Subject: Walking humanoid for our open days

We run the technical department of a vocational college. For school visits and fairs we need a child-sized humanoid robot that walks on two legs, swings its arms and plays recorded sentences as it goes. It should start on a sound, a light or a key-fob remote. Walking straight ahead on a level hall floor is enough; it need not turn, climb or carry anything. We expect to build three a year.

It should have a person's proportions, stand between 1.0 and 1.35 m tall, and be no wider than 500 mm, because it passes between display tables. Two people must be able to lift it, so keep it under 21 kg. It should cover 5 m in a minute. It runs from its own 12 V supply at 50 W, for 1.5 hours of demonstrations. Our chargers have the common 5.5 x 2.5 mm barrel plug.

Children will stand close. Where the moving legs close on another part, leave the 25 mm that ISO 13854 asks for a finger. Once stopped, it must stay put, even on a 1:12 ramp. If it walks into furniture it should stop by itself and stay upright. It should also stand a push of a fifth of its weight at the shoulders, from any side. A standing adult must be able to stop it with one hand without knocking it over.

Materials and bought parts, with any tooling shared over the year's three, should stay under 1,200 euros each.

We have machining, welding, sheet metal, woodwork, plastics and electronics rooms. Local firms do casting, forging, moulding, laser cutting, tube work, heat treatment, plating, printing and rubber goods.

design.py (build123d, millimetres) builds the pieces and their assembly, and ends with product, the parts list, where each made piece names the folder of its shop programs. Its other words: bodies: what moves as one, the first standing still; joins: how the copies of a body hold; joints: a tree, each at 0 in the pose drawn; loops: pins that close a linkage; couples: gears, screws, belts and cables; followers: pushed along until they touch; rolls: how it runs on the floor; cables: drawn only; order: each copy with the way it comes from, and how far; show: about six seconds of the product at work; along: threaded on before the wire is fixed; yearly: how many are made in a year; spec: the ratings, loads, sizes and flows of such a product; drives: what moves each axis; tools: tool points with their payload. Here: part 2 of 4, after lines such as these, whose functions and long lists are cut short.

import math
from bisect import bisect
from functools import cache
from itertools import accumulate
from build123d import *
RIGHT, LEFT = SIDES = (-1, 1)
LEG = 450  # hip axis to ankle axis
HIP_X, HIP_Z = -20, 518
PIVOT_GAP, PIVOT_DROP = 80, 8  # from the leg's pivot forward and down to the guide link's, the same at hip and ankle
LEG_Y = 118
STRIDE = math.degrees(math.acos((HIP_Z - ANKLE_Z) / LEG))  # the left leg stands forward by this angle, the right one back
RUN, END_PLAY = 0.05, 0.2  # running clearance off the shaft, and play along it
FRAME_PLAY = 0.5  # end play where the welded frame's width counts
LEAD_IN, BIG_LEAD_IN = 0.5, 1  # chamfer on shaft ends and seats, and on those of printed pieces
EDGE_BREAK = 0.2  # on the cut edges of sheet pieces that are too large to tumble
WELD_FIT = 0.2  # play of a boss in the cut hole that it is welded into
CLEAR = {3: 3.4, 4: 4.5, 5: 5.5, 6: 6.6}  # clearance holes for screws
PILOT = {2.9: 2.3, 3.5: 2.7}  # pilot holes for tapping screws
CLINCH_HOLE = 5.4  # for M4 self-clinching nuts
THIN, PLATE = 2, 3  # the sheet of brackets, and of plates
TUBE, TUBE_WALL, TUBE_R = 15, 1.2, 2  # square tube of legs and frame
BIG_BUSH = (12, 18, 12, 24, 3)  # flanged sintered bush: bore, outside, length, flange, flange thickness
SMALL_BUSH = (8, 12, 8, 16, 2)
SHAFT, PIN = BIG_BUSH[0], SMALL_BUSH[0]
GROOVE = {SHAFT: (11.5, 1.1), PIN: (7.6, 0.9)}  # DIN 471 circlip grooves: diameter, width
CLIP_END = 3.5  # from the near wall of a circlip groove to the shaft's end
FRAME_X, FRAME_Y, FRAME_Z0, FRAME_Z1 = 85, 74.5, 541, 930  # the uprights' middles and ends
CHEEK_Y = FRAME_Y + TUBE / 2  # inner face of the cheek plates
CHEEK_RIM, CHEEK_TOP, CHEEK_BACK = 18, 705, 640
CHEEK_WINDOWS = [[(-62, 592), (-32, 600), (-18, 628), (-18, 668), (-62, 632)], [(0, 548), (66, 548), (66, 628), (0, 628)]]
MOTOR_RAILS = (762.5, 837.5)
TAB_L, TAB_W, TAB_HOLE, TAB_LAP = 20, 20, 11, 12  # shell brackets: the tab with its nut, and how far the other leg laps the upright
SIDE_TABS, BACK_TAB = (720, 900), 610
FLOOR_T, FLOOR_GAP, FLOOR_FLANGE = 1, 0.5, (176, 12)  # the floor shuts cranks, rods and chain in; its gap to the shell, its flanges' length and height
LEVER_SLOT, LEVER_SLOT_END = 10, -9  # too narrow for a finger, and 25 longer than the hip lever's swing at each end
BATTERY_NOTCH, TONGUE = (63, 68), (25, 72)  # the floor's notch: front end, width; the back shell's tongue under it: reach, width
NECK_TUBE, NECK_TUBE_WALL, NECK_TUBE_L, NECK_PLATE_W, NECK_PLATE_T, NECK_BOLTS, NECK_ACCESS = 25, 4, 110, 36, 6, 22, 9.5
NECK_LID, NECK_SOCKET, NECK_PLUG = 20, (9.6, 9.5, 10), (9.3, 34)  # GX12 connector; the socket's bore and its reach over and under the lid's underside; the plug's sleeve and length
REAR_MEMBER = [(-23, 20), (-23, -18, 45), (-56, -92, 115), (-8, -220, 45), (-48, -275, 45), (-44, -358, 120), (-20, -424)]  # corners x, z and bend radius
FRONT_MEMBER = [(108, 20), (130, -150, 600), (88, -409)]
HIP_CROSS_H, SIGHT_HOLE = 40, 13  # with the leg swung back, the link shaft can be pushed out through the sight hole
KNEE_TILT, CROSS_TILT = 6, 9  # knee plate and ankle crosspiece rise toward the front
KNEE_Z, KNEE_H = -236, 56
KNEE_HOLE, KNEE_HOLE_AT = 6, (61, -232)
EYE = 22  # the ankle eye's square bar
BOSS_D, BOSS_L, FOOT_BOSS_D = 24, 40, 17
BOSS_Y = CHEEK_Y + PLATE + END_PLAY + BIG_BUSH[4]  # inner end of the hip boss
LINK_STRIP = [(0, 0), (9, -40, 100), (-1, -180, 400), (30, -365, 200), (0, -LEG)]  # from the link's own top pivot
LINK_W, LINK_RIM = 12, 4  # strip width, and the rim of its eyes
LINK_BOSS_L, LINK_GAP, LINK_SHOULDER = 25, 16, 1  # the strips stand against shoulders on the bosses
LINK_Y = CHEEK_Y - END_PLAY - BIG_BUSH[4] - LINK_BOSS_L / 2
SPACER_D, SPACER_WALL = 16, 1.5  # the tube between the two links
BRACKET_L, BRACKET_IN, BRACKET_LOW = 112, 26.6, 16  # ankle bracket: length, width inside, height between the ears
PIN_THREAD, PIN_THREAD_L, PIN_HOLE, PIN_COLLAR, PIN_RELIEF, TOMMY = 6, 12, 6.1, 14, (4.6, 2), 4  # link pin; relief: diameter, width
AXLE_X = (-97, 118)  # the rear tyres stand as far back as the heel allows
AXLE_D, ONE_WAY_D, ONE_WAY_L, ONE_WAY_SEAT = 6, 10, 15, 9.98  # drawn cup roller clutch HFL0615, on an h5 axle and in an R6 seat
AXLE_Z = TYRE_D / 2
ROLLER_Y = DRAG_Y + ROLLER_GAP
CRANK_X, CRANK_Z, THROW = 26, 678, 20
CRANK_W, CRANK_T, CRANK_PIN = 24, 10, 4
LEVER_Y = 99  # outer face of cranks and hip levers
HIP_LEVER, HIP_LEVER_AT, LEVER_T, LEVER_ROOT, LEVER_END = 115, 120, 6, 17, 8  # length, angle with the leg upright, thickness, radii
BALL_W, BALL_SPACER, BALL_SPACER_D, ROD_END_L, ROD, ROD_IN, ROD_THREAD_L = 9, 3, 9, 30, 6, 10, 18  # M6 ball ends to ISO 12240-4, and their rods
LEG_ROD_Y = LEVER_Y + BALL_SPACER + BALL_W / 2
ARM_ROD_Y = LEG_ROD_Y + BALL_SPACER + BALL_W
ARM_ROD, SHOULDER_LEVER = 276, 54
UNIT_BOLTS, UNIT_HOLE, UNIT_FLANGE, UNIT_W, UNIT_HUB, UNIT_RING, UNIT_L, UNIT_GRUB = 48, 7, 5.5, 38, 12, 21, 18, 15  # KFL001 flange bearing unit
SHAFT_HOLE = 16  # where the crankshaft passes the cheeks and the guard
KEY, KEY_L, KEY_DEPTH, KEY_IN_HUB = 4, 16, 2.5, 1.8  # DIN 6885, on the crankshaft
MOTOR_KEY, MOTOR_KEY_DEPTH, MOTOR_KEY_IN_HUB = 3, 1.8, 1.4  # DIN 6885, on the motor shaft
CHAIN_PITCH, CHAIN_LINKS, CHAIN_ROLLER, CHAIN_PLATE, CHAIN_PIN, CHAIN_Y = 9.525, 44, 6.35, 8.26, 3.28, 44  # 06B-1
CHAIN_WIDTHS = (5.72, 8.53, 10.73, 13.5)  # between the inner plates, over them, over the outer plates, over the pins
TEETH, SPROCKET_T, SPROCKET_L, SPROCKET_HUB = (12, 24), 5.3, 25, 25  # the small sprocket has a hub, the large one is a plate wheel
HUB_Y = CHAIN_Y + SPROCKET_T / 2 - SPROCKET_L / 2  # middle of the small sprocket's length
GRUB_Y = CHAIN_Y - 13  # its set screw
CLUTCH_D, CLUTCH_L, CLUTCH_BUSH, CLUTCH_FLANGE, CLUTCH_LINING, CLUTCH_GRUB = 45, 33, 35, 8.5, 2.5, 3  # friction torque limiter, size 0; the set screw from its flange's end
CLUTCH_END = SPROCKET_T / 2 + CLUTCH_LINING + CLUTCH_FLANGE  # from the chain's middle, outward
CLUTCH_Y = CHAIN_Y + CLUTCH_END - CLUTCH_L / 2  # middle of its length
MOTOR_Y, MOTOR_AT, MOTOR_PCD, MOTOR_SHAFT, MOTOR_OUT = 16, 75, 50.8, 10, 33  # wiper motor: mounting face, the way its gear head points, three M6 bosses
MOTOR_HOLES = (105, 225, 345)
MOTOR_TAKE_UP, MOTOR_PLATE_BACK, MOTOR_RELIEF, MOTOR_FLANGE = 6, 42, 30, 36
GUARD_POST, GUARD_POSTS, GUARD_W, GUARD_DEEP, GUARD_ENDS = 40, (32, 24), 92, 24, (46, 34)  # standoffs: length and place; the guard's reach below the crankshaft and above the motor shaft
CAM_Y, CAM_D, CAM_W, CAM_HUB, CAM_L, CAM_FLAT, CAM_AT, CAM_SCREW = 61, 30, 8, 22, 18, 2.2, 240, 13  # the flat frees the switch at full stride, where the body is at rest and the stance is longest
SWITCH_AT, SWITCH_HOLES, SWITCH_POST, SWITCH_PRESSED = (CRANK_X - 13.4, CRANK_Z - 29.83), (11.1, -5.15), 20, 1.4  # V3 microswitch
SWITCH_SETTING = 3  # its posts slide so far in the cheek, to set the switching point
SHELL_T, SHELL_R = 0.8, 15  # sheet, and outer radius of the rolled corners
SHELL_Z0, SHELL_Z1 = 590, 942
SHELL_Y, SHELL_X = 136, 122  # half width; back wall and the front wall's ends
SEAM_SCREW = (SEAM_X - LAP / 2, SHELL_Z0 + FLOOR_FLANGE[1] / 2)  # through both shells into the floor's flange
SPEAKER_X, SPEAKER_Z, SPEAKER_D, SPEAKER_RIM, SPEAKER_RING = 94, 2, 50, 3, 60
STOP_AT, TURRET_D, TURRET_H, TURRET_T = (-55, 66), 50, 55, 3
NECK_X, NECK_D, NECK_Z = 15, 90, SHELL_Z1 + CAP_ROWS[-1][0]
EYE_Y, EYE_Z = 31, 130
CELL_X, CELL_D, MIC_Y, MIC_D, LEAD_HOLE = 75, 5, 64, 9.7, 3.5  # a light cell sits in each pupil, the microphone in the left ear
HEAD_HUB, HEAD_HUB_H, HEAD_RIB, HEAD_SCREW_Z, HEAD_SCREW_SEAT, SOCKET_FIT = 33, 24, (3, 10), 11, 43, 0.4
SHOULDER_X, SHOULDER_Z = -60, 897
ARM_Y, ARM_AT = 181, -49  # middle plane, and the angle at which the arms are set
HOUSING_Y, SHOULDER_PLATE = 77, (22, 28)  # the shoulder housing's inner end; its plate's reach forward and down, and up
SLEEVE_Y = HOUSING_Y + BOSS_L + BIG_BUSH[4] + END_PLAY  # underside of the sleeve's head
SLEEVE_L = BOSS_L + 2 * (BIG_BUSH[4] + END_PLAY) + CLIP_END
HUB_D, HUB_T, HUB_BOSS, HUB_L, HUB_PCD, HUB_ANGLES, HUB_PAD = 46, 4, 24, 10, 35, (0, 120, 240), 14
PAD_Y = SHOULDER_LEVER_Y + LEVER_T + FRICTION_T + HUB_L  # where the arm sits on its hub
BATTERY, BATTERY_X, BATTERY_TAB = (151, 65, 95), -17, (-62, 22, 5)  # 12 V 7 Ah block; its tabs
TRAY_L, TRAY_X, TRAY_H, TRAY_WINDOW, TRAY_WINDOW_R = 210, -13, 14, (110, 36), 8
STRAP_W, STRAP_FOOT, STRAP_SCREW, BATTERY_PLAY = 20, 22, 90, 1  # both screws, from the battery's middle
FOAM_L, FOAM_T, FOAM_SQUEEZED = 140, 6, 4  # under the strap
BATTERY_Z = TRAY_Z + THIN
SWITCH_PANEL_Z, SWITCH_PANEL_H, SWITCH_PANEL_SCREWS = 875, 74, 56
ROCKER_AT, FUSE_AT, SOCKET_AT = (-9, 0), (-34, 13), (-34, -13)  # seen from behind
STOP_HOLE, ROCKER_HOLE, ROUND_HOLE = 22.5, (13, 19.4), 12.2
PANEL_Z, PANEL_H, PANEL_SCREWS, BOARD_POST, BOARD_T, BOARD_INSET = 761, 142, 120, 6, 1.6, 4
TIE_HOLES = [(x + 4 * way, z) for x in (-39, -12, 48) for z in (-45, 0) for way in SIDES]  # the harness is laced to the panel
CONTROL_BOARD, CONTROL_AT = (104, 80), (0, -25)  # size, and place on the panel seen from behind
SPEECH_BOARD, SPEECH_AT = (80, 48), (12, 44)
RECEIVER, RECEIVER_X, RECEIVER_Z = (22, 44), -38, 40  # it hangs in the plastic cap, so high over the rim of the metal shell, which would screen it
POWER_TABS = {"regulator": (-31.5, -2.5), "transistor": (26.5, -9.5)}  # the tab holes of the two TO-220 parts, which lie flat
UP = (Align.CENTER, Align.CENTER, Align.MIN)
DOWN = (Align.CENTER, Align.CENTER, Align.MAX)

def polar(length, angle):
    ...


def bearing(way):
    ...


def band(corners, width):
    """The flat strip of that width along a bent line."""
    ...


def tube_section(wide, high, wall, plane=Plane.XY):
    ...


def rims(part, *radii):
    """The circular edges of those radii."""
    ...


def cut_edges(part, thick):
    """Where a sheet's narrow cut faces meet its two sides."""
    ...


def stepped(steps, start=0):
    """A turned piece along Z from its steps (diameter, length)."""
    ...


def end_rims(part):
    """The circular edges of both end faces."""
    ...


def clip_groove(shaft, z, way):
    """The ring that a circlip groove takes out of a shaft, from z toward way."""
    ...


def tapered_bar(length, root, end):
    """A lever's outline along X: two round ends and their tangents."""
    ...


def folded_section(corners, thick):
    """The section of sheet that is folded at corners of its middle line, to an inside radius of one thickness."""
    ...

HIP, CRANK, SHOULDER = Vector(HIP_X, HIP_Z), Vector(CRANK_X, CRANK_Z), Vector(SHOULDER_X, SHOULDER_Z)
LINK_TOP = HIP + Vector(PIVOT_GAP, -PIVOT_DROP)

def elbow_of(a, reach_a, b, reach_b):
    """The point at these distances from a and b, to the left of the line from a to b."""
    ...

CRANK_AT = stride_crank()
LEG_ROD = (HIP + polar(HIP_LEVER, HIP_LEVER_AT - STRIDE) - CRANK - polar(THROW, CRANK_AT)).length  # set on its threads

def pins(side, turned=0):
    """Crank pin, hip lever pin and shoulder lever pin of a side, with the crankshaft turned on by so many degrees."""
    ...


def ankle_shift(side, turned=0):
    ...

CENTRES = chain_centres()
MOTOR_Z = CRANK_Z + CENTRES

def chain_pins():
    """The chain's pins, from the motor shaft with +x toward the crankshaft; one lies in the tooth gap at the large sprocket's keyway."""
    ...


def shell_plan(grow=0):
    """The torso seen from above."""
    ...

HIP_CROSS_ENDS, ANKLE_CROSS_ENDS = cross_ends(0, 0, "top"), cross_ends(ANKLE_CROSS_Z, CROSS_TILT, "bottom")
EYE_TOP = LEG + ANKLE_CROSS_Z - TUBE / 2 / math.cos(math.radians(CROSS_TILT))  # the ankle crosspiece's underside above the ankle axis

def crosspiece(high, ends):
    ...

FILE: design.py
def make_hip_crosspiece():
    with BuildPart() as tube:
        add(crosspiece(HIP_CROSS_H, HIP_CROSS_ENDS))
        Cylinder(BOSS_D / 2, 2 * TUBE, mode=Mode.SUBTRACT)
        with Locations((PIVOT_GAP, 0)):
            Cylinder(SIGHT_HOLE / 2, 2 * TUBE, mode=Mode.SUBTRACT)
    return tube.part


def make_ankle_crosspiece():
    return crosspiece(TUBE, ANKLE_CROSS_ENDS)


def make_knee_plate():
    """It fills the room between the two members, and makes the knee rigid."""
    with BuildPart() as plate:
        with BuildSketch() as outline:
            with Locations((0, KNEE_Z)):
                Rectangle(LEG, KNEE_H, rotation=KNEE_TILT)
            add([band(REAR_MEMBER, TUBE), band(FRONT_MEMBER, TUBE)], mode=Mode.SUBTRACT)
            add(outline.faces().sort_by(Axis.X)[1], mode=Mode.REPLACE)
            with Locations(KNEE_HOLE_AT):
                Circle(KNEE_HOLE / 2, mode=Mode.SUBTRACT)
        extrude(amount=PLATE)
    return plate.part


def make_ankle_eye():
    """It is welded on solid. One jig, pinned in the top bore, then drills the lower bore of both legs and both links at 450 +-0.05: that sets the feet level."""
    with BuildPart() as eye:
        with Locations((0, -EYE / 2)):
            Box(EYE, 3 * EYE, EYE, align=(Align.CENTER, Align.MIN, Align.CENTER))
        split(bisect_by=Plane((0, EYE_TOP, 0), z_dir=polar(1, 90 + CROSS_TILT)), keep=Keep.BOTTOM)
        Cylinder(SMALL_BUSH[1] / 2, EYE, mode=Mode.SUBTRACT)
        chamfer(rims(eye, SMALL_BUSH[1] / 2), LEAD_IN)
    return eye.part


def pivot_boss(steps, bore):
    """A sleeve that is welded in, and then reamed H7 for a pair of flanged bushes."""
    with BuildPart() as boss:
        add(stepped(steps))
        Cylinder(bore / 2, BOSS_L, align=UP, mode=Mode.SUBTRACT)
        chamfer(end_rims(boss), LEAD_IN)
    return boss.part


def link_boss_steps(d):
    return [(d, (LINK_BOSS_L - LINK_GAP) / 2), (d + 2 * LINK_SHOULDER, LINK_GAP), (d, (LINK_BOSS_L - LINK_GAP) / 2)]


PIVOT_BOSS_STEPS = [(BOSS_D - RUN, BOSS_L)]


def make_pivot_boss():
    """The same at the hips and the shoulders."""
    return pivot_boss(PIVOT_BOSS_STEPS, BIG_BUSH[1])


def make_link_top_boss():
    return pivot_boss(link_boss_steps(BOSS_D), BIG_BUSH[1])


def make_link_foot_boss():
    return pivot_boss(link_boss_steps(FOOT_BOSS_D), SMALL_BUSH[1])


def link_outline():
    with BuildSketch(mode=Mode.PRIVATE) as outline:
        add(band(LINK_STRIP, LINK_W))
        for at, d in ((LINK_STRIP[0], BOSS_D), (LINK_STRIP[-1], FOOT_BOSS_D)):
            with Locations(at):
                Circle(d / 2 + LINK_RIM)
                Circle((d + WELD_FIT) / 2, mode=Mode.SUBTRACT)
    return outline.sketch


def make_link_strip():
    with BuildPart() as strip:
        extrude(link_outline(), PLATE, dir=(0, 0, 1))
        chamfer([edge for side in strip.faces().filter_by(Plane.XY) for edge in side.outer_wire().edges()], EDGE_BREAK)
    return strip.part


def make_hip_lever():
    with BuildPart() as lever:
        with BuildSketch():
            add(tapered_bar(HIP_LEVER, LEVER_ROOT, LEVER_END))
            Circle((BOSS_D + WELD_FIT) / 2, mode=Mode.SUBTRACT)
            with Locations((HIP_LEVER, 0)):
                Circle(ROD / 2, mode=Mode.SUBTRACT)
        extrude(amount=LEVER_T)
    return lever.part


HIP_CLIP_Y, LINK_CLIP_Y = BOSS_Y + BOSS_L + BIG_BUSH[4] + FRAME_PLAY, CHEEK_Y + PLATE + FRAME_PLAY
LINK_SPACER_L = 2 * (LINK_Y - LINK_BOSS_L / 2 - BIG_BUSH[4] - FRAME_PLAY)


def cross_shaft(clip_y):
    with BuildPart() as shaft:
        Cylinder((SHAFT - RUN) / 2, 2 * (clip_y + CLIP_END))
        chamfer(end_rims(shaft), LEAD_IN)
        add([clip_groove(SHAFT, side * clip_y, side) for side in SIDES], mode=Mode.SUBTRACT)
    return shaft.part


def make_hip_shaft():
    return cross_shaft(HIP_CLIP_Y)


def make_link_shaft():
    return cross_shaft(LINK_CLIP_Y)


def make_link_spacer():
    with BuildPart() as tube:
        Cylinder(SPACER_D / 2, LINK_SPACER_L)
        Cylinder(SPACER_D / 2 - SPACER_WALL, LINK_SPACER_L, mode=Mode.SUBTRACT)
    return tube.part


# ================================================================ frame
UPRIGHT_L, SIDE_RAIL_L, CROSS_RAIL_L = FRAME_Z1 - FRAME_Z0, 2 * FRAME_X - TUBE, 2 * FRAME_Y - TUBE
PANEL_SCREW_Z = [PANEL_Z + way * PANEL_SCREWS / 2 for way in SIDES]
UNIT_HOLES = [CRANK + Vector(way * UNIT_BOLTS / 2, 0) for way in SIDES]
SWITCH_POSTS = [Vector(SWITCH_AT) + Vector(SWITCH_HOLES) * way for way in SIDES]


def frame_tube(length):
    with BuildPart() as tube:
        extrude(tube_section(TUBE, TUBE, TUBE_WALL), length)
    return tube.part


def make_front_upright():
    return frame_tube(UPRIGHT_L)


def make_rear_upright():
    with BuildPart() as tube:
        add(frame_tube(UPRIGHT_L))
        with BuildSketch(Plane.YZ):
            with Locations(*((0, z - FRAME_Z0) for z in PANEL_SCREW_Z)):
                Circle(PILOT[3.5] / 2)
        extrude(amount=-TUBE, mode=Mode.SUBTRACT)
    return tube.part


SIDE_RAIL_HOLES = [SIDE_RAIL_L / 2 + NECK_X + way * NECK_BOLTS / 2 for way in SIDES]


def make_side_rail():
    """The neck's screws pass up through the large holes and bear on the upper wall, at -x."""
    with BuildPart() as tube:
        add(frame_tube(SIDE_RAIL_L))
        with Locations(*(Plane.YZ.shift_origin((0, 0, z)) for z in SIDE_RAIL_HOLES)):
            Cylinder(CLEAR[5] / 2, TUBE, align=DOWN, mode=Mode.SUBTRACT)
            Cylinder(NECK_ACCESS / 2, TUBE, align=UP, mode=Mode.SUBTRACT)
    return tube.part


def make_cross_rail():
    return frame_tube(CROSS_RAIL_L)


def make_cheek():
    """It carries both hip shafts and a crankshaft bearing. Drawn in side view; only the right one gets the parking switch."""
    with BuildPart() as cheek:
        with BuildSketch() as outline:
            Polygon((HIP_X - CHEEK_RIM, HIP_Z - CHEEK_RIM), (LINK_TOP.X + CHEEK_RIM, LINK_TOP.Y - CHEEK_RIM), (FRAME_X, FRAME_Z0), (FRAME_X, CHEEK_TOP),
                    (CRANK_X - UNIT_W, CHEEK_TOP), (-FRAME_X, CHEEK_BACK), (-FRAME_X, FRAME_Z0 - TUBE / 2), align=None)
            for window in CHEEK_WINDOWS:
                Polygon(*window, align=None, mode=Mode.SUBTRACT)
            fillet(outline.vertices(), 8)
            with Locations((CRANK_X, CHEEK_TOP)):
                SlotCenterToCenter(2 * (CHEEK_TOP - CRANK_Z), SHAFT_HOLE, rotation=90, mode=Mode.SUBTRACT)  # the crankshaft drops in with its bearings
            with Locations(*SWITCH_POSTS):
                SlotCenterToCenter(SWITCH_SETTING, CLEAR[3], rotation=90, mode=Mode.SUBTRACT)
            for places, d in (([HIP, LINK_TOP], SHAFT), (UNIT_HOLES, CLEAR[6])):
                with Locations(*places):
                    Circle(d / 2, mode=Mode.SUBTRACT)
        extrude(amount=PLATE)
        chamfer(rims(cheek, SHAFT / 2).group_by(Axis.Z)[-1], LEAD_IN)  # the shafts come from the right
    return cheek.part


FLOOR_W = 2 * (SHELL_Y - SHELL_T)


def floor_plan():
    """The floor between its bends. Uprights and cheeks pass through it, and it spaces them for welding; the battery and the hip levers come in from behind."""
    rearward = (Align.MAX, Align.CENTER)
    with BuildSketch(mode=Mode.PRIVATE) as plan:
        add(shell_plan(-SHELL_T - FLOOR_GAP))
        Rectangle(3 * SHELL_X, FLOOR_W - 4 * FLOOR_T, mode=Mode.INTERSECT)
        with GridLocations(2 * FRAME_X, 2 * FRAME_Y, 2, 2):
            Rectangle(TUBE + WELD_FIT, TUBE + WELD_FIT, mode=Mode.SUBTRACT)
        with GridLocations(0, 2 * CHEEK_Y + PLATE, 1, 2):
            Rectangle(2 * FRAME_X + WELD_FIT, PLATE + WELD_FIT, mode=Mode.SUBTRACT)
        with Locations(*((LEVER_SLOT_END, side * (LEVER_Y - LEVER_T / 2)) for side in SIDES)):
            RectangleRounded(2 * SHELL_X, LEVER_SLOT, PLATE, align=rearward, mode=Mode.SUBTRACT)
        with Locations((BATTERY_NOTCH[0], 0)):
            RectangleRounded(2 * SHELL_X, BATTERY_NOTCH[1], PLATE, align=rearward, mode=Mode.SUBTRACT)
    return plan.sketch


def make_floor():
    """It closes the torso at the shell's lower edge, backs that edge, and takes the seam screws in its flanges. The robot is lifted by the two rails under it."""
    half, (long, high) = (FLOOR_W - FLOOR_T) / 2, FLOOR_FLANGE
    with BuildPart() as floor:
        with BuildSketch(Plane.YZ):
            add(folded_section([(-half, high), (-half, FLOOR_T / 2), (half, FLOOR_T / 2), (half, high)], FLOOR_T))
            Rectangle(FLOOR_W - 6 * FLOOR_T, high, mode=Mode.SUBTRACT)
        extrude(amount=long / 2, both=True)
        chamfer(cut_edges(floor, FLOOR_T), EDGE_BREAK)
        with BuildPart() as plate:
            extrude(floor_plan(), FLOOR_T, dir=(0, 0, 1))
            chamfer(cut_edges(plate, FLOOR_T), EDGE_BREAK)
        with BuildSketch(Plane.XZ):
            with Locations((SEAM_SCREW[0], SEAM_SCREW[1] - SHELL_Z0)):
                Circle(CLINCH_HOLE / 2)
        extrude(amount=FLOOR_W, both=True, mode=Mode.SUBTRACT)
    return floor.part


def make_shoulder_plate():
    """A gusset between rear upright and side rail, which holds the shoulder housing."""
    reach, up = SHOULDER_PLATE
    with BuildPart() as plate:
        with BuildSketch() as outline:
            Polygon((-FRAME_X - SHOULDER_X, -reach), (reach, -reach), (reach, up), (-FRAME_X - SHOULDER_X, up), align=None)
            fillet(outline.vertices(), PLATE)
            Circle((BOSS_D + WELD_FIT) / 2, mode=Mode.SUBTRACT)
        extrude(amount=PLATE)
    return plate.part


SIDE_REACH = SHELL_Y - SHELL_T - CHEEK_Y + TAB_LAP
BACK_REACH = SHELL_X - FRAME_X - TUBE / 2 + TAB_LAP


def shell_bracket(reach):
    """An angle with a clinch nut in its tab, whose outer face lies on z = 0."""
    with BuildPart() as bracket:
        with BuildSketch(Plane.XZ):
            add(folded_section([(TAB_L, -THIN / 2), (THIN / 2, -THIN / 2), (THIN / 2, -reach)], THIN))
        extrude(amount=TAB_W / 2, both=True)
        with Locations((TAB_HOLE, 0)):
            Cylinder(CLINCH_HOLE / 2, THIN, align=DOWN, mode=Mode.SUBTRACT)
    return bracket.part


def make_side_bracket():
    return shell_bracket(SIDE_REACH)


def make_back_bracket():
    return shell_bracket(BACK_REACH)


def channel(wide, deep, long, thick, way):
    """A folded channel along Y, by its outside sizes; its back lies on z = 0 and its walls point along way."""
    half = (wide - thick) / 2
    with BuildPart(mode=Mode.PRIVATE) as folded:
        with BuildSketch(Plane.XZ):
            add(folded_section([(-half, way * deep), (-half, way * thick / 2), (half, way * thick / 2), (half, way * deep)], thick))
        extrude(amount=long / 2, both=True)
    return folded.part


def switch_cut_outs():
    with BuildSketch(mode=Mode.PRIVATE) as holes:
        with Locations(ROCKER_AT):
            Rectangle(*ROCKER_HOLE)
        with Locations(FUSE_AT, SOCKET_AT):
            Circle(ROUND_HOLE / 2)
    return holes.sketch


def make_switch_panel():
    """It holds main switch, fuse and charging socket, and the back shell's upper screws."""
    with BuildPart() as panel:
        add(channel(CROSS_RAIL_L, BACK_REACH, SWITCH_PANEL_H, THIN, -1))
        with BuildSketch():
            add(switch_cut_outs())
            with GridLocations(2 * SWITCH_PANEL_SCREWS, 0, 2, 1):
                Circle(CLINCH_HOLE / 2)
        extrude(amount=-THIN, mode=Mode.SUBTRACT)
    return panel.part


TRAY_W = BATTERY[1] + BATTERY_PLAY + 4 * THIN


def tray_cut_outs():
    with BuildSketch(mode=Mode.PRIVATE) as holes:
        RectangleRounded(*TRAY_WINDOW, TRAY_WINDOW_R, rotation=90)
        with Locations(*((0, BATTERY_X - TRAY_X + way * STRAP_SCREW) for way in SIDES)):
            Circle(CLEAR[4] / 2)
    return holes.sketch


def make_battery_tray():
    with BuildPart() as tray:
        add(channel(TRAY_W, TRAY_H, TRAY_L, THIN, 1))
        with BuildSketch():
            add(tray_cut_outs())
        extrude(amount=THIN, mode=Mode.SUBTRACT)
    return tray.part


def strap_line():
    half, top = (BATTERY[0] + BATTERY_PLAY + THIN) / 2, BATTERY[2] + FOAM_SQUEEZED + THIN / 2
    right = [(half, top), (half, THIN / 2), (half + STRAP_FOOT - THIN / 2, THIN / 2)]
    return [(-x, z) for x, z in reversed(right)] + right


def make_battery_strap():
    """It slides in from behind together with the battery; two screws from under the tray then draw it down on its foam."""
    with BuildPart() as strap:
        with BuildSketch(Plane.XZ):
            add(folded_section(strap_line(), THIN))
        extrude(amount=STRAP_W / 2, both=True)
        with GridLocations(2 * STRAP_SCREW, 0, 2, 1):
            Cylinder(CLINCH_HOLE / 2, THIN, align=UP, mode=Mode.SUBTRACT)
    return strap.part


MOTOR_PLATE_FRONT = FRAME_X - TUBE / 2 - CRANK_X
MOTOR_PLATE_Z = (MOTOR_RAILS[0] - TUBE / 4 - MOTOR_Z, MOTOR_RAILS[1] + TUBE / 4 - MOTOR_Z)
MOTOR_BOSSES = [polar(MOTOR_PCD / 2, MOTOR_AT - angle) for angle in MOTOR_HOLES]
MOTOR_CLEARANCE = Plane(polar(-MOTOR_RELIEF, MOTOR_AT), z_dir=polar(1, MOTOR_AT))  # the bracket's lower edge clears the motor's can
GUARD_POST_AT = [Vector(way * GUARD_POSTS[0], GUARD_POSTS[1]) for way in SIDES]


def motor_slots():
    """The motor slides up in these to tension the chain."""
    with BuildSketch(mode=Mode.PRIVATE) as slots:
        SlotCenterToCenter(MOTOR_TAKE_UP, 21, rotation=90)
        with Locations(*MOTOR_BOSSES):
            SlotCenterToCenter(MOTOR_TAKE_UP, CLEAR[6], rotation=90)
    return slots.sketch


def make_motor_bracket():
    """Drawn in side view from the motor shaft; the motor sits on its face at z = 0, and its flange is welded to two cross rails."""
    front = MOTOR_PLATE_FRONT - PLATE / 2
    with BuildPart() as bracket:
        with BuildSketch(Plane.XZ.offset(-MOTOR_PLATE_Z[1])):
            add(folded_section([(-MOTOR_PLATE_BACK, -PLATE / 2), (front, -PLATE / 2), (front, MOTOR_FLANGE)], PLATE))
        extrude(amount=MOTOR_PLATE_Z[1] - MOTOR_PLATE_Z[0])
        split(bisect_by=MOTOR_CLEARANCE)
        with BuildSketch():
            add(motor_slots())
            with Locations(*GUARD_POST_AT):
                Circle(CLEAR[4] / 2)
        extrude(amount=-PLATE, mode=Mode.SUBTRACT)
    return bracket.part


GUARD_L = CENTRES + sum(GUARD_ENDS)
GUARD_MOTOR = GUARD_L / 2 - GUARD_ENDS[1]  # the motor shaft, from the guard's middle


def guard_cut_outs():
    with BuildSketch(mode=Mode.PRIVATE) as holes:
        with Locations((0, GUARD_MOTOR - CENTRES - GUARD_ENDS[0])):
            SlotCenterToCenter(2 * GUARD_ENDS[0], SHAFT_HOLE, rotation=90)
        with Locations(*(post + Vector(0, GUARD_MOTOR) for post in GUARD_POST_AT)):
            Circle(CLEAR[4] / 2)
    return holes.sketch


def make_chain_guard():
    """A light channel that drops over the crankshaft, and keeps fingers and wires off the chain."""
    with BuildPart() as guard:
        add(channel(GUARD_W, GUARD_DEEP, GUARD_L, SHELL_T, 1))
        extrude(guard_cut_outs(), SHELL_T, dir=(0, 0, 1), mode=Mode.SUBTRACT)
    return guard.part


def make_neck_plate():
    with BuildPart() as plate:
        with BuildSketch():
            RectangleRounded(NECK_PLATE_W, 2 * CHEEK_Y, PLATE)
            Circle((NECK_TUBE + WELD_FIT) / 2, mode=Mode.SUBTRACT)
            with GridLocations(NECK_BOLTS, 2 * FRAME_Y, 2, 2):
                Circle(5 / 2, mode=Mode.SUBTRACT)
        extrude(amount=NECK_PLATE_T)
    return plate.part


NECK_TUBE_Z = FRAME_Z1 - 5
NECK_TUBE_HOLE = NECK_Z + HEAD_SCREW_Z - NECK_TUBE_Z


def make_neck_tube():
    with BuildPart() as tube:
        Cylinder(NECK_TUBE / 2, NECK_TUBE_L, align=UP)
        Cylinder(NECK_TUBE / 2 - NECK_TUBE_WALL, NECK_TUBE_L, align=UP, mode=Mode.SUBTRACT)
        with Locations(Plane((0, 0, NECK_TUBE_HOLE), z_dir=(-1, 0, 0))):
            Cylinder(4 / 2, NECK_TUBE, align=UP, mode=Mode.SUBTRACT)
    return tube.part


def make_neck_lid():
    """Welded on the neck tube, it holds the socket for the head's wires."""
    with BuildPart() as lid:
        with BuildSketch():
            Circle(NECK_LID / 2)
            Circle(ROUND_HOLE / 2, mode=Mode.SUBTRACT)
        extrude(amount=THIN)
    return lid.part


# ================================================================ crankshaft and rods
def make_crankshaft():
    with BuildPart() as shaft:
        Cylinder((SHAFT - RUN) / 2, 2 * LEVER_Y)
        chamfer(end_rims(shaft), LEAD_IN)
        with BuildSketch(Plane.YZ.offset(SHAFT / 2 - KEY_DEPTH)):
            with Locations((0, -CLUTCH_Y)):
                SlotOverall(KEY_L, KEY, rotation=90)
        extrude(amount=KEY, mode=Mode.SUBTRACT)
        with Locations(*((0, 0, side * (LEVER_Y - CRANK_T / 2)) for side in SIDES)):
            Cylinder(CRANK_PIN / 2, 2 * SHAFT, rotation=(90, 0, 0), mode=Mode.SUBTRACT)
    return shaft.part


def make_crank():
    with BuildPart() as crank:
        with BuildSketch():
            with Locations((THROW / 2, 0)):
                SlotCenterToCenter(THROW, CRANK_W)
            Circle(SHAFT / 2, mode=Mode.SUBTRACT)
            with Locations((THROW, 0)):
                Circle(ROD / 2, mode=Mode.SUBTRACT)
        extrude(amount=CRANK_T)
        chamfer(rims(crank, SHAFT / 2), LEAD_IN)
        with Locations((0, 0, CRANK_T / 2)):
            Cylinder(CRANK_PIN / 2, 2 * CRANK_W, rotation=(90, 0, 0), mode=Mode.SUBTRACT)
    return crank.part


def make_parking_cam():
    with BuildPart() as cam:
        add(stepped([(CAM_D, CAM_W), (CAM_HUB, CAM_L - CAM_W)]))
        Cylinder(SHAFT / 2, CAM_L, align=UP, mode=Mode.SUBTRACT)
        chamfer(end_rims(cam), LEAD_IN)
        split(bisect_by=Plane.YZ.offset(CAM_D / 2 - CAM_FLAT), keep=Keep.BOTTOM)
        with Locations(Plane.YZ.shift_origin((0, 0, CAM_SCREW))):
            Cylinder(4 / 2, CAM_D, align=UP, mode=Mode.SUBTRACT)
    return cam.part


def make_ball_spacer():
    with BuildPart() as spacer:
        Cylinder(BALL_SPACER_D / 2, BALL_SPACER, align=UP)
        Cylinder(PIN_HOLE / 2, BALL_SPACER, align=UP, mode=Mode.SUBTRACT)
    return spacer.part


LEG_ROD_L, ARM_ROD_L = [round(centres) - 2 * (ROD_END_L - ROD_IN) for centres in (LEG_ROD, ARM_ROD)]


def push_rod(length):
    """Threaded M6 at both ends."""
    with BuildPart() as rod:
        Cylinder(ROD / 2, length)
        chamfer(end_rims(rod), LEAD_IN)
    return rod.part


def make_leg_rod():
    return push_rod(LEG_ROD_L)


def make_arm_rod():
    return push_rod(ARM_ROD_L)


# ================================================================ boards
def board_holes(size):
    x, y = size[0] / 2 - BOARD_INSET, size[1] / 2 - BOARD_INSET
    return [Vector(0, -y), Vector(0, y)] if size == RECEIVER else [Vector(a * x, b * y) for a in SIDES for b in SIDES]


BOARD_POSTS = [Vector(at) + hole for size, at in ((CONTROL_BOARD, CONTROL_AT), (SPEECH_BOARD, SPEECH_AT)) for hole in board_holes(size)]


def make_board_panel():
    with BuildPart() as panel:
        with BuildSketch():
            RectangleRounded(2 * CHEEK_Y, PANEL_H, PLATE)
            with GridLocations(2 * FRAME_Y, PANEL_SCREWS, 2, 2):
                Circle(4 / 2, mode=Mode.SUBTRACT)
            with Locations(*BOARD_POSTS, *TIE_HOLES):
                Circle(CLEAR[3] / 2, mode=Mode.SUBTRACT)
        extrude(amount=PLATE)
    return panel.part


def bare_board(size, *tab_holes):
    with BuildPart() as board:
        with BuildSketch():
            Rectangle(*size)
            with Locations(*board_holes(size), *tab_holes):
                Circle(3.2 / 2, mode=Mode.SUBTRACT)
        extrude(amount=BOARD_T)
    return board.part


def make_control_board():
    return bare_board(CONTROL_BOARD, *POWER_TABS.values())


def make_speech_board():
    return bare_board(SPEECH_BOARD)


# ================================================================ standard parts
BUTTON_HEADS = {3: (5.7, 1.65, 2), 4: (7.6, 2.2, 2.5), 5: (9.5, 2.75, 3), 6: (10.5, 3.3, 4)}  # ISO 7380: diameter, height, key
CAP_HEADS = {3: (5.5, 3, 2.5), 4: (7, 4, 3), 5: (8.5, 5, 4), 6: (10, 6, 5)}  # ISO 4762
BOLT_HEADS = {6: 4, 8: 5.3}  # ISO 4017: height
PAN_HEADS = {2.9: (5.5, 2.4), 3.5: (6.6, 2.9)}
NUTS = {4: (7, 3.2, 5), 6: (10, 5.2, 7), 8: (13, 6.8, 9.2)}  # ISO 10511: across flats, hexagon's height, height over the insert
WASHERS = {3: (3.2, 7, 0.5), 6: (6.4, 12, 1.6), 8: (8.4, 16, 1.6)}  # ISO 7089
SHOULDER_SCREWS = {8: (11, 4.58, 2.6, 13, 5.5, 4)}  # ISO 7379: thread length, neck and its length, head and its height, key
CIRCLIPS = {SHAFT: (1, 3.3, 1.8, 3.4, 3.3, 1.7), PIN: (0.8, 3.2, 1.5, 2.4, 1.8, 1.2)}  # DIN 471: thickness, lug, back, lug width, gap, plier holes
DISC_SPRING = (16, 8.2, 0.9, 1.05)  # DIN 2093 A 16; 1.25 high when free


def hexagon(flats, high, z=0):
    with BuildPart(mode=Mode.PRIVATE) as prism:
        with BuildSketch(Plane.XY.offset(z)):
            RegularPolygon(flats / 2, 6, major_radius=False)
        extrude(amount=high)
    return prism.part


def shank(d, length):
    with BuildPart(mode=Mode.PRIVATE) as thread:
        Cylinder(d / 2, length, align=DOWN)
        chamfer(thread.edges().group_by(Axis.Z)[0], min(0.12 * d, 0.6))
    return thread.part


def make_button_screw(d, length):
    head, high, key = BUTTON_HEADS[d]
    with BuildPart() as screw:
        with BuildSketch(Plane.XZ):
            with BuildLine():
                Polyline((0.2 * head, high), (0, high), (0, 0), (head / 2, 0), (head / 2, 0.15 * high))
                RadiusArc((head / 2, 0.15 * high), (0.2 * head, high), -0.55 * head)
            make_face()
        revolve(axis=Axis.Z)
        add(shank(d, length))
        add(hexagon(key, -0.6 * high, high), mode=Mode.SUBTRACT)
    return screw.part


def make_cap_screw(d, length):
    head, high, key = CAP_HEADS[d]
    with BuildPart() as screw:
        Cylinder(head / 2, high, align=UP)
        chamfer(screw.edges().group_by(Axis.Z)[-1], 0.1 * d)
        add(shank(d, length))
        add(hexagon(key, -0.55 * high, high), mode=Mode.SUBTRACT)
    return screw.part


def make_tapping_screw(d, length):
    head, high = PAN_HEADS[d]
    with BuildPart() as screw:
        Cylinder(head / 2, high, align=UP)
        fillet(screw.edges().group_by(Axis.Z)[-1], 0.5 * high)
        Cylinder(d / 2, length - 0.8 * d, align=DOWN)
        with Locations((0, 0, -length)):
            Cone(0.1 * d, d / 2, 0.8 * d, align=UP)
        with Locations((0, 0, high)):
            for turn in (0, 90):
                Box(0.5 * head, 0.2 * d, 0.6 * high, rotation=(0, 0, turn), align=DOWN, mode=Mode.SUBTRACT)
    return screw.part


def make_set_screw(d, length):
    with BuildPart() as screw:
        add(shank(d, length))
        add(hexagon(d / 2, -0.39 * length), mode=Mode.SUBTRACT)
    return screw.part

def make_hexagon_bolt(d, length):
    with BuildPart() as bolt:
        add([hexagon(NUTS[d][0], BOLT_HEADS[d]), shank(d, length)])
    return bolt.part


def make_lock_nut(d):
    flats, high, tall = NUTS[d]
    with BuildPart() as nut:
        add(hexagon(flats, high))
        Cylinder(0.45 * flats, tall, align=UP)
        Cylinder(d / 2, tall, align=UP, mode=Mode.SUBTRACT)
    return nut.part


def make_nut(thread, flats, high):
    with BuildPart() as nut:
        add(hexagon(flats, high))
        Cylinder(thread / 2, high, align=UP, mode=Mode.SUBTRACT)
    return nut.part


def make_clinch_nut():
    with BuildPart() as nut:
        add(stepped([(CLINCH_HOLE, 0.9), (7.9, 2)], -0.9))
        Cylinder(4 / 2, 3 * THIN, mode=Mode.SUBTRACT)
    return nut.part


def make_ring(bore, outside, length, align=UP):
    """A washer, an insert or a plain bush."""
    with BuildPart() as ring:
        Cylinder(outside / 2, length, align=align)
        Cylinder(bore / 2, length, align=align, mode=Mode.SUBTRACT)
    return ring.part


def make_flanged_bush(bore, outside, length, flange, thick):
    with BuildPart() as bush:
        add(stepped([(outside, length - thick), (flange, thick)], thick - length))
        Cylinder(bore / 2, 3 * length, mode=Mode.SUBTRACT)
        chamfer(end_rims(bush), 0.4)
    return bush.part


def make_shoulder_screw(d, length, thread):
    thread_l, neck, neck_l, head, high, key = SHOULDER_SCREWS[d]
    with BuildPart() as screw:
        add(stepped([(thread, thread_l - neck_l), (neck, neck_l), (d, length), (head, high)], -thread_l))
        chamfer(end_rims(screw), 0.4)
        add(hexagon(key, -high / 2, length + high), mode=Mode.SUBTRACT)
    return screw.part


def make_circlip(shaft):
    thick, lug, back, wide, gap, hole = CIRCLIPS[shaft]
    inner, across = GROOVE[shaft][0] / 2, (gap + wide) / 2
    with BuildPart() as ring:
        with BuildSketch():
            with Locations((0, 0.2 * back)):
                Circle(inner + 0.8 * back)
            with Locations((-across, -0.6 * inner), (across, -0.6 * inner)):
                Rectangle(wide, inner + lug, align=(Align.CENTER, Align.MAX))
            Circle(inner + lug, mode=Mode.INTERSECT)
            Circle(inner, mode=Mode.SUBTRACT)
            Rectangle(gap, inner + 2 * lug, align=(Align.CENTER, Align.MAX), mode=Mode.SUBTRACT)
            with Locations(*((way * across, -math.sqrt((inner + lug - hole) ** 2 - across**2)) for way in SIDES)):
                Circle(hole / 2, mode=Mode.SUBTRACT)
        extrude(amount=thick)
    return ring.part


def make_spring_pin():
    with BuildPart() as pin:
        Cylinder(CRANK_PIN / 2, CRANK_W, align=DOWN)
        chamfer(end_rims(pin), 0.4)
        Cylinder(0.3 * CRANK_PIN, CRANK_W, align=DOWN, mode=Mode.SUBTRACT)
        Box(0.5, CRANK_PIN, CRANK_W, align=(Align.CENTER, Align.MAX, Align.MAX), mode=Mode.SUBTRACT)
    return pin.part


def make_key(size):
    with BuildPart() as key:
        with BuildSketch():
            SlotOverall(KEY_L, size)
        extrude(amount=size)
    return key.part


def make_disc_spring():
    outside, inside, thick, high = DISC_SPRING
    with BuildPart() as disc:
        with BuildSketch(Plane.XZ):
            Polygon((outside / 2, 0), (outside / 2, thick), (inside / 2, high), (inside / 2, high - thick), align=None)
        revolve(axis=Axis.Z)
    return disc.part


def standoff_depth(d, length):
    return min(2.5 * d, length - 1.5)


def make_standoff(d, length):
    with BuildPart() as post:
        add([hexagon(CAP_HEADS[d][0], length), shank(d, 2 * d)])
        with Locations((0, 0, length)):
            Cylinder(d / 2, standoff_depth(d, length), align=DOWN, mode=Mode.SUBTRACT)
    return post.part


def make_battery_foam():
    """At its free thickness."""
    with BuildPart() as foam:
        Box(FOAM_L, STRAP_W, FOAM_T, align=DOWN)
    return foam.part


# ================================================================ bought units
BALL_D, ROD_EYE = 12.7, (18, 6.75)


def make_rod_end():
    with BuildPart() as body:
        Cylinder(ROD_EYE[0] / 2, ROD_EYE[1], rotation=(90, 0, 0))
        fillet(body.edges().filter_by(GeomType.CIRCLE), 1)
        with Locations((0, 0, -ROD_END_L)):
            Cylinder(5, ROD_END_L - (BALL_D + ROD_EYE[0]) / 4, align=UP)
            add(hexagon(11, 5))
            Cylinder(ROD / 2, 2 * ROD, align=UP, mode=Mode.SUBTRACT)
        Sphere(BALL_D / 2 + 0.03, mode=Mode.SUBTRACT)
    return body.part


def make_rod_ball():
    with BuildPart() as ball:
        Sphere(BALL_D / 2)
        Box(BALL_D, BALL_W, BALL_D, mode=Mode.INTERSECT)
        Cylinder(ROD / 2, BALL_W, rotation=(90, 0, 0), mode=Mode.SUBTRACT)
    return ball.part


def make_bearing_housing():
    """The die-cast flange, with the insert's outer ring and seals."""
    with BuildPart() as housing:
        with BuildSketch():
            with PolarLocations(0, 2):
                add(tapered_bar(UNIT_BOLTS / 2, UNIT_W / 2, UNIT_HOLE + 0.5))
            with GridLocations(UNIT_BOLTS, 0, 2, 1):
                Circle(UNIT_HOLE / 2, mode=Mode.SUBTRACT)
        extrude(amount=UNIT_FLANGE)
        Cylinder(16, UNIT_HUB, align=UP)
        fillet(housing.edges().group_by(Axis.Z)[-1], 1.5)
        Cylinder(UNIT_RING / 2 - 2 + RUN, UNIT_HUB, align=UP, mode=Mode.SUBTRACT)
    return housing.part


def make_bearing_ring():
    """The insert's long inner ring, with a set screw in its collar."""
    with BuildPart() as ring:
        add(stepped([(UNIT_RING - 4, UNIT_HUB - 1 + END_PLAY), (UNIT_RING, UNIT_L - UNIT_HUB - END_PLAY)], 1))
        Cylinder(SHAFT / 2, UNIT_L, align=UP, mode=Mode.SUBTRACT)
        with Locations(Plane.YZ.shift_origin((0, 0, UNIT_GRUB))):
            Cylinder(4 / 2, UNIT_RING, align=UP, mode=Mode.SUBTRACT)
    return ring.part


ONE_WAY_RACE = (8.8, 13)  # inside the cup: diameter, length


def make_one_way_cup():
    with BuildPart() as cup:
        Cylinder(ONE_WAY_D / 2, ONE_WAY_L)
        fillet(cup.edges().filter_by(GeomType.CIRCLE), 0.4)
        Cylinder(ONE_WAY_RACE[0] / 2, ONE_WAY_RACE[1], mode=Mode.SUBTRACT)
        Cylinder(AXLE_D / 2 + END_PLAY, ONE_WAY_L, mode=Mode.SUBTRACT)
    return cup.part


def make_one_way_rollers():
    with BuildPart() as cage:
        Cylinder((ONE_WAY_RACE[0] - RUN) / 2, ONE_WAY_RACE[1] - END_PLAY)
        Cylinder((AXLE_D + RUN) / 2, ONE_WAY_L, mode=Mode.SUBTRACT)
    return cage.part


def plate_wheel(teeth):
    """Teeth to ISO 606 about z = 0, with a gap toward +x."""
    pitch_r = CHAIN_PITCH / 2 / math.sin(math.pi / teeth)
    tip_r, seat, flank = pitch_r + 0.2 * CHAIN_PITCH, 0.515 * CHAIN_ROLLER, 0.12 * CHAIN_ROLLER * (teeth + 2)
    half = 66 - 45 / teeth
    end = Vector(pitch_r, 0) + polar(seat, 180 - half)
    centre = Vector(pitch_r, 0) + polar(seat + flank, 180 - half)
    tip = elbow_of(centre, flank, Vector(), tip_r + 0.3)
    with BuildPart() as wheel:
        with BuildSketch(mode=Mode.PRIVATE) as gap:
            with BuildLine():
                ThreePointArc(end, (pitch_r - seat, 0), (end.X, -end.Y))
                for way in SIDES:
                    RadiusArc((end.X, way * end.Y), (tip.X, way * tip.Y), -way * flank)
                Polyline((tip.X, -tip.Y), (tip_r + 2, -tip.Y), (tip_r + 2, tip.Y), tip)
            make_face()
        with BuildSketch():
            Circle(tip_r)
            with PolarLocations(0, teeth):
                add(gap.sketch, mode=Mode.SUBTRACT)
        extrude(amount=SPROCKET_T / 2, both=True)
    return wheel.part


def keyed_bore(bore, key, key_depth, screw_z):
    """What a hub loses: its bore, the keyway toward -x, and the set screw's hole opposite."""
    with BuildPart(mode=Mode.PRIVATE) as room:
        Cylinder(bore / 2, 2 * CLUTCH_L)
        Box(bore / 2 + key_depth, key, 2 * CLUTCH_L, align=(Align.MAX, Align.CENTER, Align.CENTER))
        with Locations(Plane.YZ.shift_origin((0, 0, screw_z))):
            Cylinder(4 / 2, CLUTCH_D, align=UP)
    return room.part


def make_motor_sprocket():
    with BuildPart() as wheel:
        add(plate_wheel(TEETH[0]))
        Cylinder(SPROCKET_HUB / 2, SPROCKET_L - SPROCKET_T / 2, align=UP)
        add(keyed_bore(MOTOR_SHAFT, MOTOR_KEY, MOTOR_KEY_IN_HUB, CHAIN_Y - GRUB_Y), mode=Mode.SUBTRACT)
    return wheel.part


def make_crank_sprocket():
    with BuildPart() as wheel:
        add(plate_wheel(TEETH[1]))
        Cylinder(CLUTCH_BUSH / 2, SPROCKET_T, mode=Mode.SUBTRACT)
    return wheel.part


def make_slip_clutch():
    """Flange, lining, the sprocket's bush, lining, pressure plate, disc spring and setting nut. Walking asks up to 4.5 N m of it; at 5 it slips,
    so the motor cannot stall when the legs are blocked. It does not slip when only the chest is held."""
    steps = [(CLUTCH_D, CLUTCH_FLANGE), (CLUTCH_D - 1, CLUTCH_LINING), (CLUTCH_BUSH - RUN, SPROCKET_T), (CLUTCH_D - 1, CLUTCH_LINING), (CLUTCH_D, 2.5), (CLUTCH_D - 3, 2)]
    stack = sum(length for d, length in steps)
    with BuildPart() as clutch:
        add(stepped([*steps, (30, CLUTCH_L - stack)], -CLUTCH_END))
        add(hexagon(36, 7, stack - CLUTCH_END))
        add(keyed_bore(SHAFT, KEY, KEY_IN_HUB, CLUTCH_GRUB - CLUTCH_END), mode=Mode.SUBTRACT)
    return clutch.part


def make_chain():
    places = chain_pins()
    links = [Location((p + q) / 2, (0, 0, bearing(q - p))) for p, q in zip(places, places[1:] + places[:1])]
    with BuildPart() as chain:
        for some, inside, outside in ((links[::2], *CHAIN_WIDTHS[:2]), (links[1::2], *CHAIN_WIDTHS[1:3])):
            with BuildSketch(Plane.XY.offset(inside / 2), Plane.XY.offset(-outside / 2)):
                with Locations(*some):
                    SlotCenterToCenter(CHAIN_PITCH, CHAIN_PLATE - (inside > CHAIN_ROLLER) * END_PLAY)
            extrude(amount=(outside - inside) / 2)
        with Locations(*places):
            Cylinder(CHAIN_ROLLER / 2, CHAIN_WIDTHS[0])
            Cylinder(CHAIN_PIN / 2, CHAIN_WIDTHS[3])
    return chain.part


GEAR_HEAD, MOTOR_CAN, MOTOR_WORM, MOTOR_TABS = (76, 26, 8), (60, 42, 128), (-32, -22), (-46, -68, 6)  # head: diameter, depth, bosses; can: diameter, from, to; the worm's axis


def make_motor():
    """Its mounting face lies on z = 0, the can toward -x."""
    d, deep, boss = GEAR_HEAD
    worm = Plane((0, *MOTOR_WORM), z_dir=(-1, 0, 0))
    with BuildPart() as motor:
        add(stepped([(d - 10, 4), (d, deep), (20, boss + 2)], -deep - boss - 4))
        fillet(rims(motor, d / 2), 3)
        with Locations(worm):
            add(stepped([(22, 30 + MOTOR_CAN[1] - 8), (MOTOR_CAN[0] + 4, 8), (MOTOR_CAN[0], MOTOR_CAN[2] - MOTOR_CAN[1]), (20, 6)], -30))
        fillet(rims(motor, MOTOR_CAN[0] / 2).sort_by(Axis.X)[0], 6)
        with Locations(*(polar(MOTOR_PCD / 2, angle) for angle in MOTOR_HOLES)):
            Cylinder(6, boss + 1, align=DOWN)
            Cylinder(6 / 2, 14, align=DOWN, mode=Mode.SUBTRACT)
        with Locations(*((MOTOR_TABS[0], MOTOR_TABS[1], MOTOR_WORM[1] + way * MOTOR_TABS[2]) for way in SIDES)):
            Box(6.3, 10, 0.8, align=(Align.CENTER, Align.MIN, Align.CENTER))
        Cylinder((MOTOR_SHAFT + 2 * RUN) / 2, 2 * deep, mode=Mode.SUBTRACT)
    return motor.part


def make_motor_shaft():
    with BuildPart() as shaft:
        add(stepped([(MOTOR_SHAFT, GEAR_HEAD[1] - END_PLAY + MOTOR_OUT)], END_PLAY - GEAR_HEAD[1]))
        chamfer(end_rims(shaft), LEAD_IN)
        with BuildSketch(Plane.YZ.offset(MOTOR_KEY_DEPTH - MOTOR_SHAFT / 2)):
            with Locations((0, HUB_Y - MOTOR_Y)):
                SlotOverall(KEY_L, MOTOR_KEY, rotation=90)
        extrude(amount=-MOTOR_KEY, mode=Mode.SUBTRACT)
    return shaft.part


def make_battery():
    x, y, z = BATTERY_TAB
    with BuildPart() as battery:
        Box(*BATTERY, align=UP)
        fillet(battery.edges(), 3)
        with Locations(*((x, side * y, BATTERY[2]) for side in SIDES)):
            Box(0.8, 6.3, z, align=(Align.MAX, Align.CENTER, Align.MIN))
            with Locations((0, 0, z)):
                Box(9, 6.3, 0.8, align=(Align.MAX, Align.CENTER, Align.CENTER))
    return battery.part


V3_BODY, V3_HINGE, V3_PLUNGER = (27.8, 15.9, 10.3), (-11.5, 8.2), 6.3


def make_parking_switch():
    long, high, thick = V3_BODY
    with BuildPart() as body:
        Box(long, high, thick, align=UP)
        fillet(body.edges().filter_by(Axis.Z), 1)
        with Locations(*((*V3_HINGE, z) for z in (1.2, thick - 1.2))):
            Box(3, 2, 2.4)
        with Locations((*V3_HINGE, thick / 2)):
            Cylinder(0.8, thick - 2, mode=Mode.SUBTRACT)
        with Locations(*(Vector(SWITCH_HOLES) * way for way in SIDES)):
            Cylinder(3.1 / 2, thick, align=UP, mode=Mode.SUBTRACT)
        with Locations((V3_PLUNGER, high / 2, thick / 2)):
            Cylinder(2, 12, rotation=(90, 0, 0), mode=Mode.SUBTRACT)
        with Locations((-9, -high / 2 - 3.5, thick / 2)):
            Box(0.5, 9, 4.8)  # common
        with Locations(*((long / 2 + 3.5, y, thick / 2) for y in (4.5, -1.5))):
            Box(9, 0.5, 4.8)  # normally closed, normally open
    return body.part


def make_parking_lever():
    """The switch's roller lever along X from its hinge, with the plunger."""
    with BuildPart() as lever:
        Cylinder(0.7, V3_BODY[2] - 2.2)
        with Locations((12.5, 0.65)):
            Box(25, 0.5, 4.4)
        with Locations((25, 2)):
            Box(3, 3.2, 4.4)
        with Locations((25, 3.6)):
            Cylinder(2.4, 3.2)
        with Locations((V3_PLUNGER - V3_HINGE[0], -1.5)):
            Cylinder(1.5, 4, rotation=(90, 0, 0))
    return lever.part


STOP_DEEP, STOP_BLOCK = 47, 38


def make_stop_body():
    with BuildPart() as body:
        add(stepped([(22, 13), (29.5, 11)], -13))
        fillet(body.edges().group_by(Axis.Z)[-1], 1.2)
        with Locations((0, 0, 11)):
            Cylinder(9.15, 12, mode=Mode.SUBTRACT)
    return body.part


def make_stop_head():
    with BuildPart() as head:
        add(stepped([(18, 10), (40, 19)], 10))
        fillet(head.edges().group_by(Axis.Z)[-1], 9.5)
    return head.part


def make_stop_contacts():
    with BuildPart() as contacts:
        with Locations((0, 0, -13)):
            Box(29.5, 29.5, 6, align=DOWN)
            Box(STOP_BLOCK, 9.7, STOP_DEEP - 13, align=DOWN)
        with Locations(*((way * STOP_BLOCK / 2, 0, 8 - STOP_DEEP) for way in SIDES)):
            Box(12, 4.5, 4.5, mode=Mode.SUBTRACT)  # the wires go in at the block's ends
    return contacts.part


ROCKER_DEEP, ROCKER_TABS, ROCKER_TILT = 20, (0, 7), 10


def make_main_switch():
    with BuildPart() as housing:
        Box(21, 15, 2, align=UP)
        Box(18.9, 12.7, 12.5, align=DOWN)
        with BuildSketch(Plane.XZ):  # snap wedges
            Polygon((9.4, -1.4), (9.4, -8), (10.15, -2.9), align=None)
            mirror(about=Plane.YZ)
        extrude(amount=2.8, both=True)
        with Locations((0, 0, -4.6)):
            Box(16.9, 11.3, 21, align=UP, mode=Mode.SUBTRACT)
        with Locations((0, 0, 1)):
            Cylinder(0.65, 12.2, rotation=(90, 0, 0), mode=Mode.SUBTRACT)
        with Locations(*((x, 0, -ROCKER_DEEP) for x in ROCKER_TABS)):
            Box(0.8, 4.8, 8, align=UP)
    return housing.part


def make_main_rocker():
    with BuildPart() as rocker:
        with BuildSketch(Plane.XZ):
            Circle(8.3)
            Polygon((0, 1.3), (-8.3, 2.8), (-8.3, -2), (8.3, -2), (8.3, 2.8), align=None, mode=Mode.INTERSECT)
        extrude(amount=5.5, both=True)
        Cylinder(0.6, 12.1, rotation=(90, 0, 0))
    return rocker.part


FUSE_DEEP, SOCKET_DEEP = 34, 18.5


def make_fuse_holder():
    """With its bayonet cap and a 5 x 20 fuse."""
    with BuildPart() as holder:
        add(stepped([(10, 18), (12, 10), (15, 3), (12, 7)], -28))
        with Locations(*((0, y, -FUSE_DEEP) for y in (-3, 3))):
            Box(4.8, 0.5, 7, align=UP)
    return holder.part


def make_charge_socket():
    with BuildPart() as socket:
        add(stepped([(12, 14), (13.8, 2)], -14))
        with Locations((0, 0, 2)):
            Cylinder(6.3 / 2, 10, align=DOWN, mode=Mode.SUBTRACT)
        with Locations((0, 0, -8)):
            Cylinder(2.45 / 2, 9, align=UP)
        with Locations(*((0, y, -SOCKET_DEEP) for y in (-4, 0, 4))):
            Box(2.2, 0.4, 5, align=UP)
    return socket.part


def make_neck_socket():
    """From the lid's underside: solder cups, body, flange and thread."""
    bore, over, under = NECK_SOCKET
    with BuildPart() as socket:
        add(stepped([(6.3, under - 6.5), (12, 4.5), (15, 2), (12, over)], -under))
        with Locations((0, 0, 1)):
            Cylinder(bore / 2, over, align=UP, mode=Mode.SUBTRACT)
    return socket.part


def make_neck_plug():
    """From the same zero: sleeve, screwed ring, body and cable clamp."""
    (sleeve, length), over = NECK_PLUG, NECK_SOCKET[1]
    with BuildPart() as plug:
        add(stepped([(15, 8.5), (13, 13), (9, length - 25)], 4.5))
        Cylinder(12 / 2, over, align=UP, mode=Mode.SUBTRACT)
        add(stepped([(sleeve, over)], 1))
    return plug.part


def make_speaker():
    r = SPEAKER_D / 2
    with BuildPart() as speaker:
        with BuildSketch(Plane.XZ):
            Polygon((0, -16), (12.5, -16), (12.5, -8.5), (20, -8.5), (r - SPEAKER_RIM, -1.5), (r, -1.5), (r, 0), (r - SPEAKER_RIM, 0), (r - SPEAKER_RIM - 1, -1), (9, -7), (0, -5), align=None)
        revolve(axis=Axis.Z)
        with Locations((0, -16, -8.5)):
            Box(9.5, 6, 0.8, align=DOWN)  # solder pads
    return speaker.part


def sensor(d, high, pitch):
    with BuildPart() as capsule:
        Cylinder(d / 2, high, align=UP)
        with GridLocations(pitch, 0, 2, 1):
            Cylinder(0.25, 4, align=DOWN)
    return capsule.part


def make_microphone():
    return sensor(MIC_D, 4.5, 2.54)


def make_light_cell():
    return sensor(CELL_D, 2, 2.54)


def make_receiver():
    with BuildPart() as module:
        add(bare_board(RECEIVER))
        with Locations((0, 0, BOARD_T)):
            with Locations((3, 0)):
                Box(8, 22, 4, align=UP)  # decoder
            with Locations((3 - RECEIVER[0] / 2, 0)):
                Box(6, 12, 6, align=UP)  # socket
    return module.part


# ================================================================ places
VIEW = Rot(90, 0, 0)  # lays what is drawn in side view into the robot
MOTOR = Vector(CRANK_X, MOTOR_Z)
MOTOR_TURN = bearing(chain_pins()[-1]) - 90  # a tooth gap of the small sprocket lies under that pin
LOCK_Y = LEG_Y + BRACKET_IN / 2  # the ankle pins' shoulders
SLEEVE_END_Y = SLEEVE_Y - SLEEVE_L
GUARD_Y = MOTOR_Y + PLATE + GUARD_POST + SHELL_T
SWITCH_Y = CHEEK_Y - SWITCH_POST - V3_BODY[2]
NECK, NECK_TOP = Pos(NECK_X, 0, NECK_Z), Pos(NECK_X, 0, NECK_TUBE_Z + NECK_TUBE_L)
NECK_SCREWS = [(NECK_X + way * NECK_BOLTS / 2, side * FRAME_Y) for side in SIDES for way in SIDES]
BALL_SPACERS = [(0, LEG_ROD_Y, -1), (1, LEG_ROD_Y, -1), (1, ARM_ROD_Y, -1), (2, ARM_ROD_Y, 1)]  # the pin, its ball, and the way to its lever
UPSIDE_DOWN = Rot(180, 0, 0)


def spot(point, y):
    """A point of the side view, at y."""
    return Vector(Vector(point).X, y, Vector(point).Y)


def seen(point, y, turn=0):
    return Pos(spot(point, y)) * VIEW * Rot(0, 0, turn)


def flat(side, y, thick, point=(0, 0), turn=0):
    """For a plate in side view that reaches outward from y."""
    return seen(point, side * y + (side == LEFT) * thick, turn)


def outward(side, y, point, turn=0):
    return Plane(spot(point, side * y), x_dir=spot(polar(1, turn), 0), z_dir=(0, side, 0)).location


def inward(side, y, point, turn=0):
    return outward(side, y, point, turn) * UPSIDE_DOWN


def from_behind(x, z, y=0):
    return Plane((x, y, z), x_dir=(0, -1, 0), z_dir=(-1, 0, 0)).location


def radial(tip, length, along):
    """For a set screw on a hub's +x side."""
    return Pos(tip + length, 0, along) * Rot(0, 90, 0)


def bush_pair(side, y, length, point):
    return [inward(side, y - length / 2, point), outward(side, y + length / 2, point)]


def ankle(side, pivot=HIP):
    return pivot + polar(LEG, side * STRIDE - 90)


def leg(side):
    return seen(HIP, side * LEG_Y, side * STRIDE)


def link(side):
    return seen(LINK_TOP, side * LINK_Y, side * STRIDE)


def foot(side):
    return Pos(ankle_shift(side), side * LEG_Y, 0)


def arm(side):
    return Pos(spot(SHOULDER, side * ARM_Y)) * Rot(0, -ARM_AT, 0)


def crank_place(side):
    return flat(side, LEVER_Y - CRANK_T, CRANK_T, CRANK, bearing(pins(side)[0] - CRANK))


def rod_ends(side):
    """Each ball end with its shank toward the other: both of the leg rod, then both of the arm rod."""
    crank, lever, shoulder = pins(side)
    pairs = [(crank, lever, LEG_ROD_Y), (lever, crank, LEG_ROD_Y), (lever, shoulder, ARM_ROD_Y), (shoulder, lever, ARM_ROD_Y)]
    return [Pos(spot(a, side * y)) * Rot(0, 90 - bearing(a - b), 0) for a, b, y in pairs]


AXLES = [foot(side) * seen((x, AXLE_Z), 0) for side in SIDES for x in AXLE_X]
ROLLERS = [foot(side) * outward(way, ROLLER_Y, (x, AXLE_Z)) for side in SIDES for x in AXLE_X for way in SIDES]
HUB_SCREWS = [inward(side, PAD_Y, SHOULDER, ARM_AT) * Pos(polar(HUB_PCD / 2, angle)) for side in SIDES for angle in HUB_ANGLES]
CRANKSHAFT = seen(CRANK, 0, CRANK_AT)
CRANK_SPROCKET, MOTOR_SPROCKET = seen(CRANK, CHAIN_Y, CRANK_AT + 180), seen(MOTOR, CHAIN_Y, MOTOR_TURN)
PARKING_CAM, PARKING_SWITCH = inward(RIGHT, CAM_Y, CRANK, CRANK_AT + CAM_AT), seen(SWITCH_AT, -SWITCH_Y)
PARKING_LEVER = PARKING_SWITCH * Pos(*V3_HINGE, V3_BODY[2] / 2) * Rot(0, 0, SWITCH_PRESSED)
MOTOR_CASE = outward(LEFT, MOTOR_Y, MOTOR, MOTOR_AT)
SWITCH_PANEL, BOARD_PANEL = from_behind(-SHELL_X, SWITCH_PANEL_Z), from_behind(-FRAME_X - TUBE / 2, PANEL_Z)
STOP = Pos(*STOP_AT, SHELL_Z1 + TURRET_H)
MAIN_SWITCH, FUSE, SOCKET = [SWITCH_PANEL * Pos(at) for at in (ROCKER_AT, FUSE_AT, SOCKET_AT)]
MAIN_SWITCH *= Rot(0, 0, 90)
CONTROL, SPEECH = [BOARD_PANEL * Pos(*at, PLATE + BOARD_POST) for at in (CONTROL_AT, SPEECH_AT)]
RADIO = Pos(RECEIVER_X, 0, SHELL_Z1 + RECEIVER_Z) * UPSIDE_DOWN
BATTERY_PLACE, SPEAKER = Pos(BATTERY_X, 0, BATTERY_Z), Pos(SPEAKER_X, 0, SHELL_Z1 + SPEAKER_Z)
CELLS = [NECK * Pos(CELL_X, side * EYE_Y, EYE_Z) * Rot(0, 90, 0) for side in SIDES]
SIDE_BRACKETS = [outward(side, SHELL_Y - SHELL_T, (FRAME_X - TUBE / 2, z), 180) for side in SIDES for z in SIDE_TABS]
BACK_BRACKETS = [from_behind(-SHELL_X, BACK_TAB, side * (FRAME_Y - TUBE / 2 - THIN)) * Rot(0, 0, 90 + side * 90) for side in SIDES]
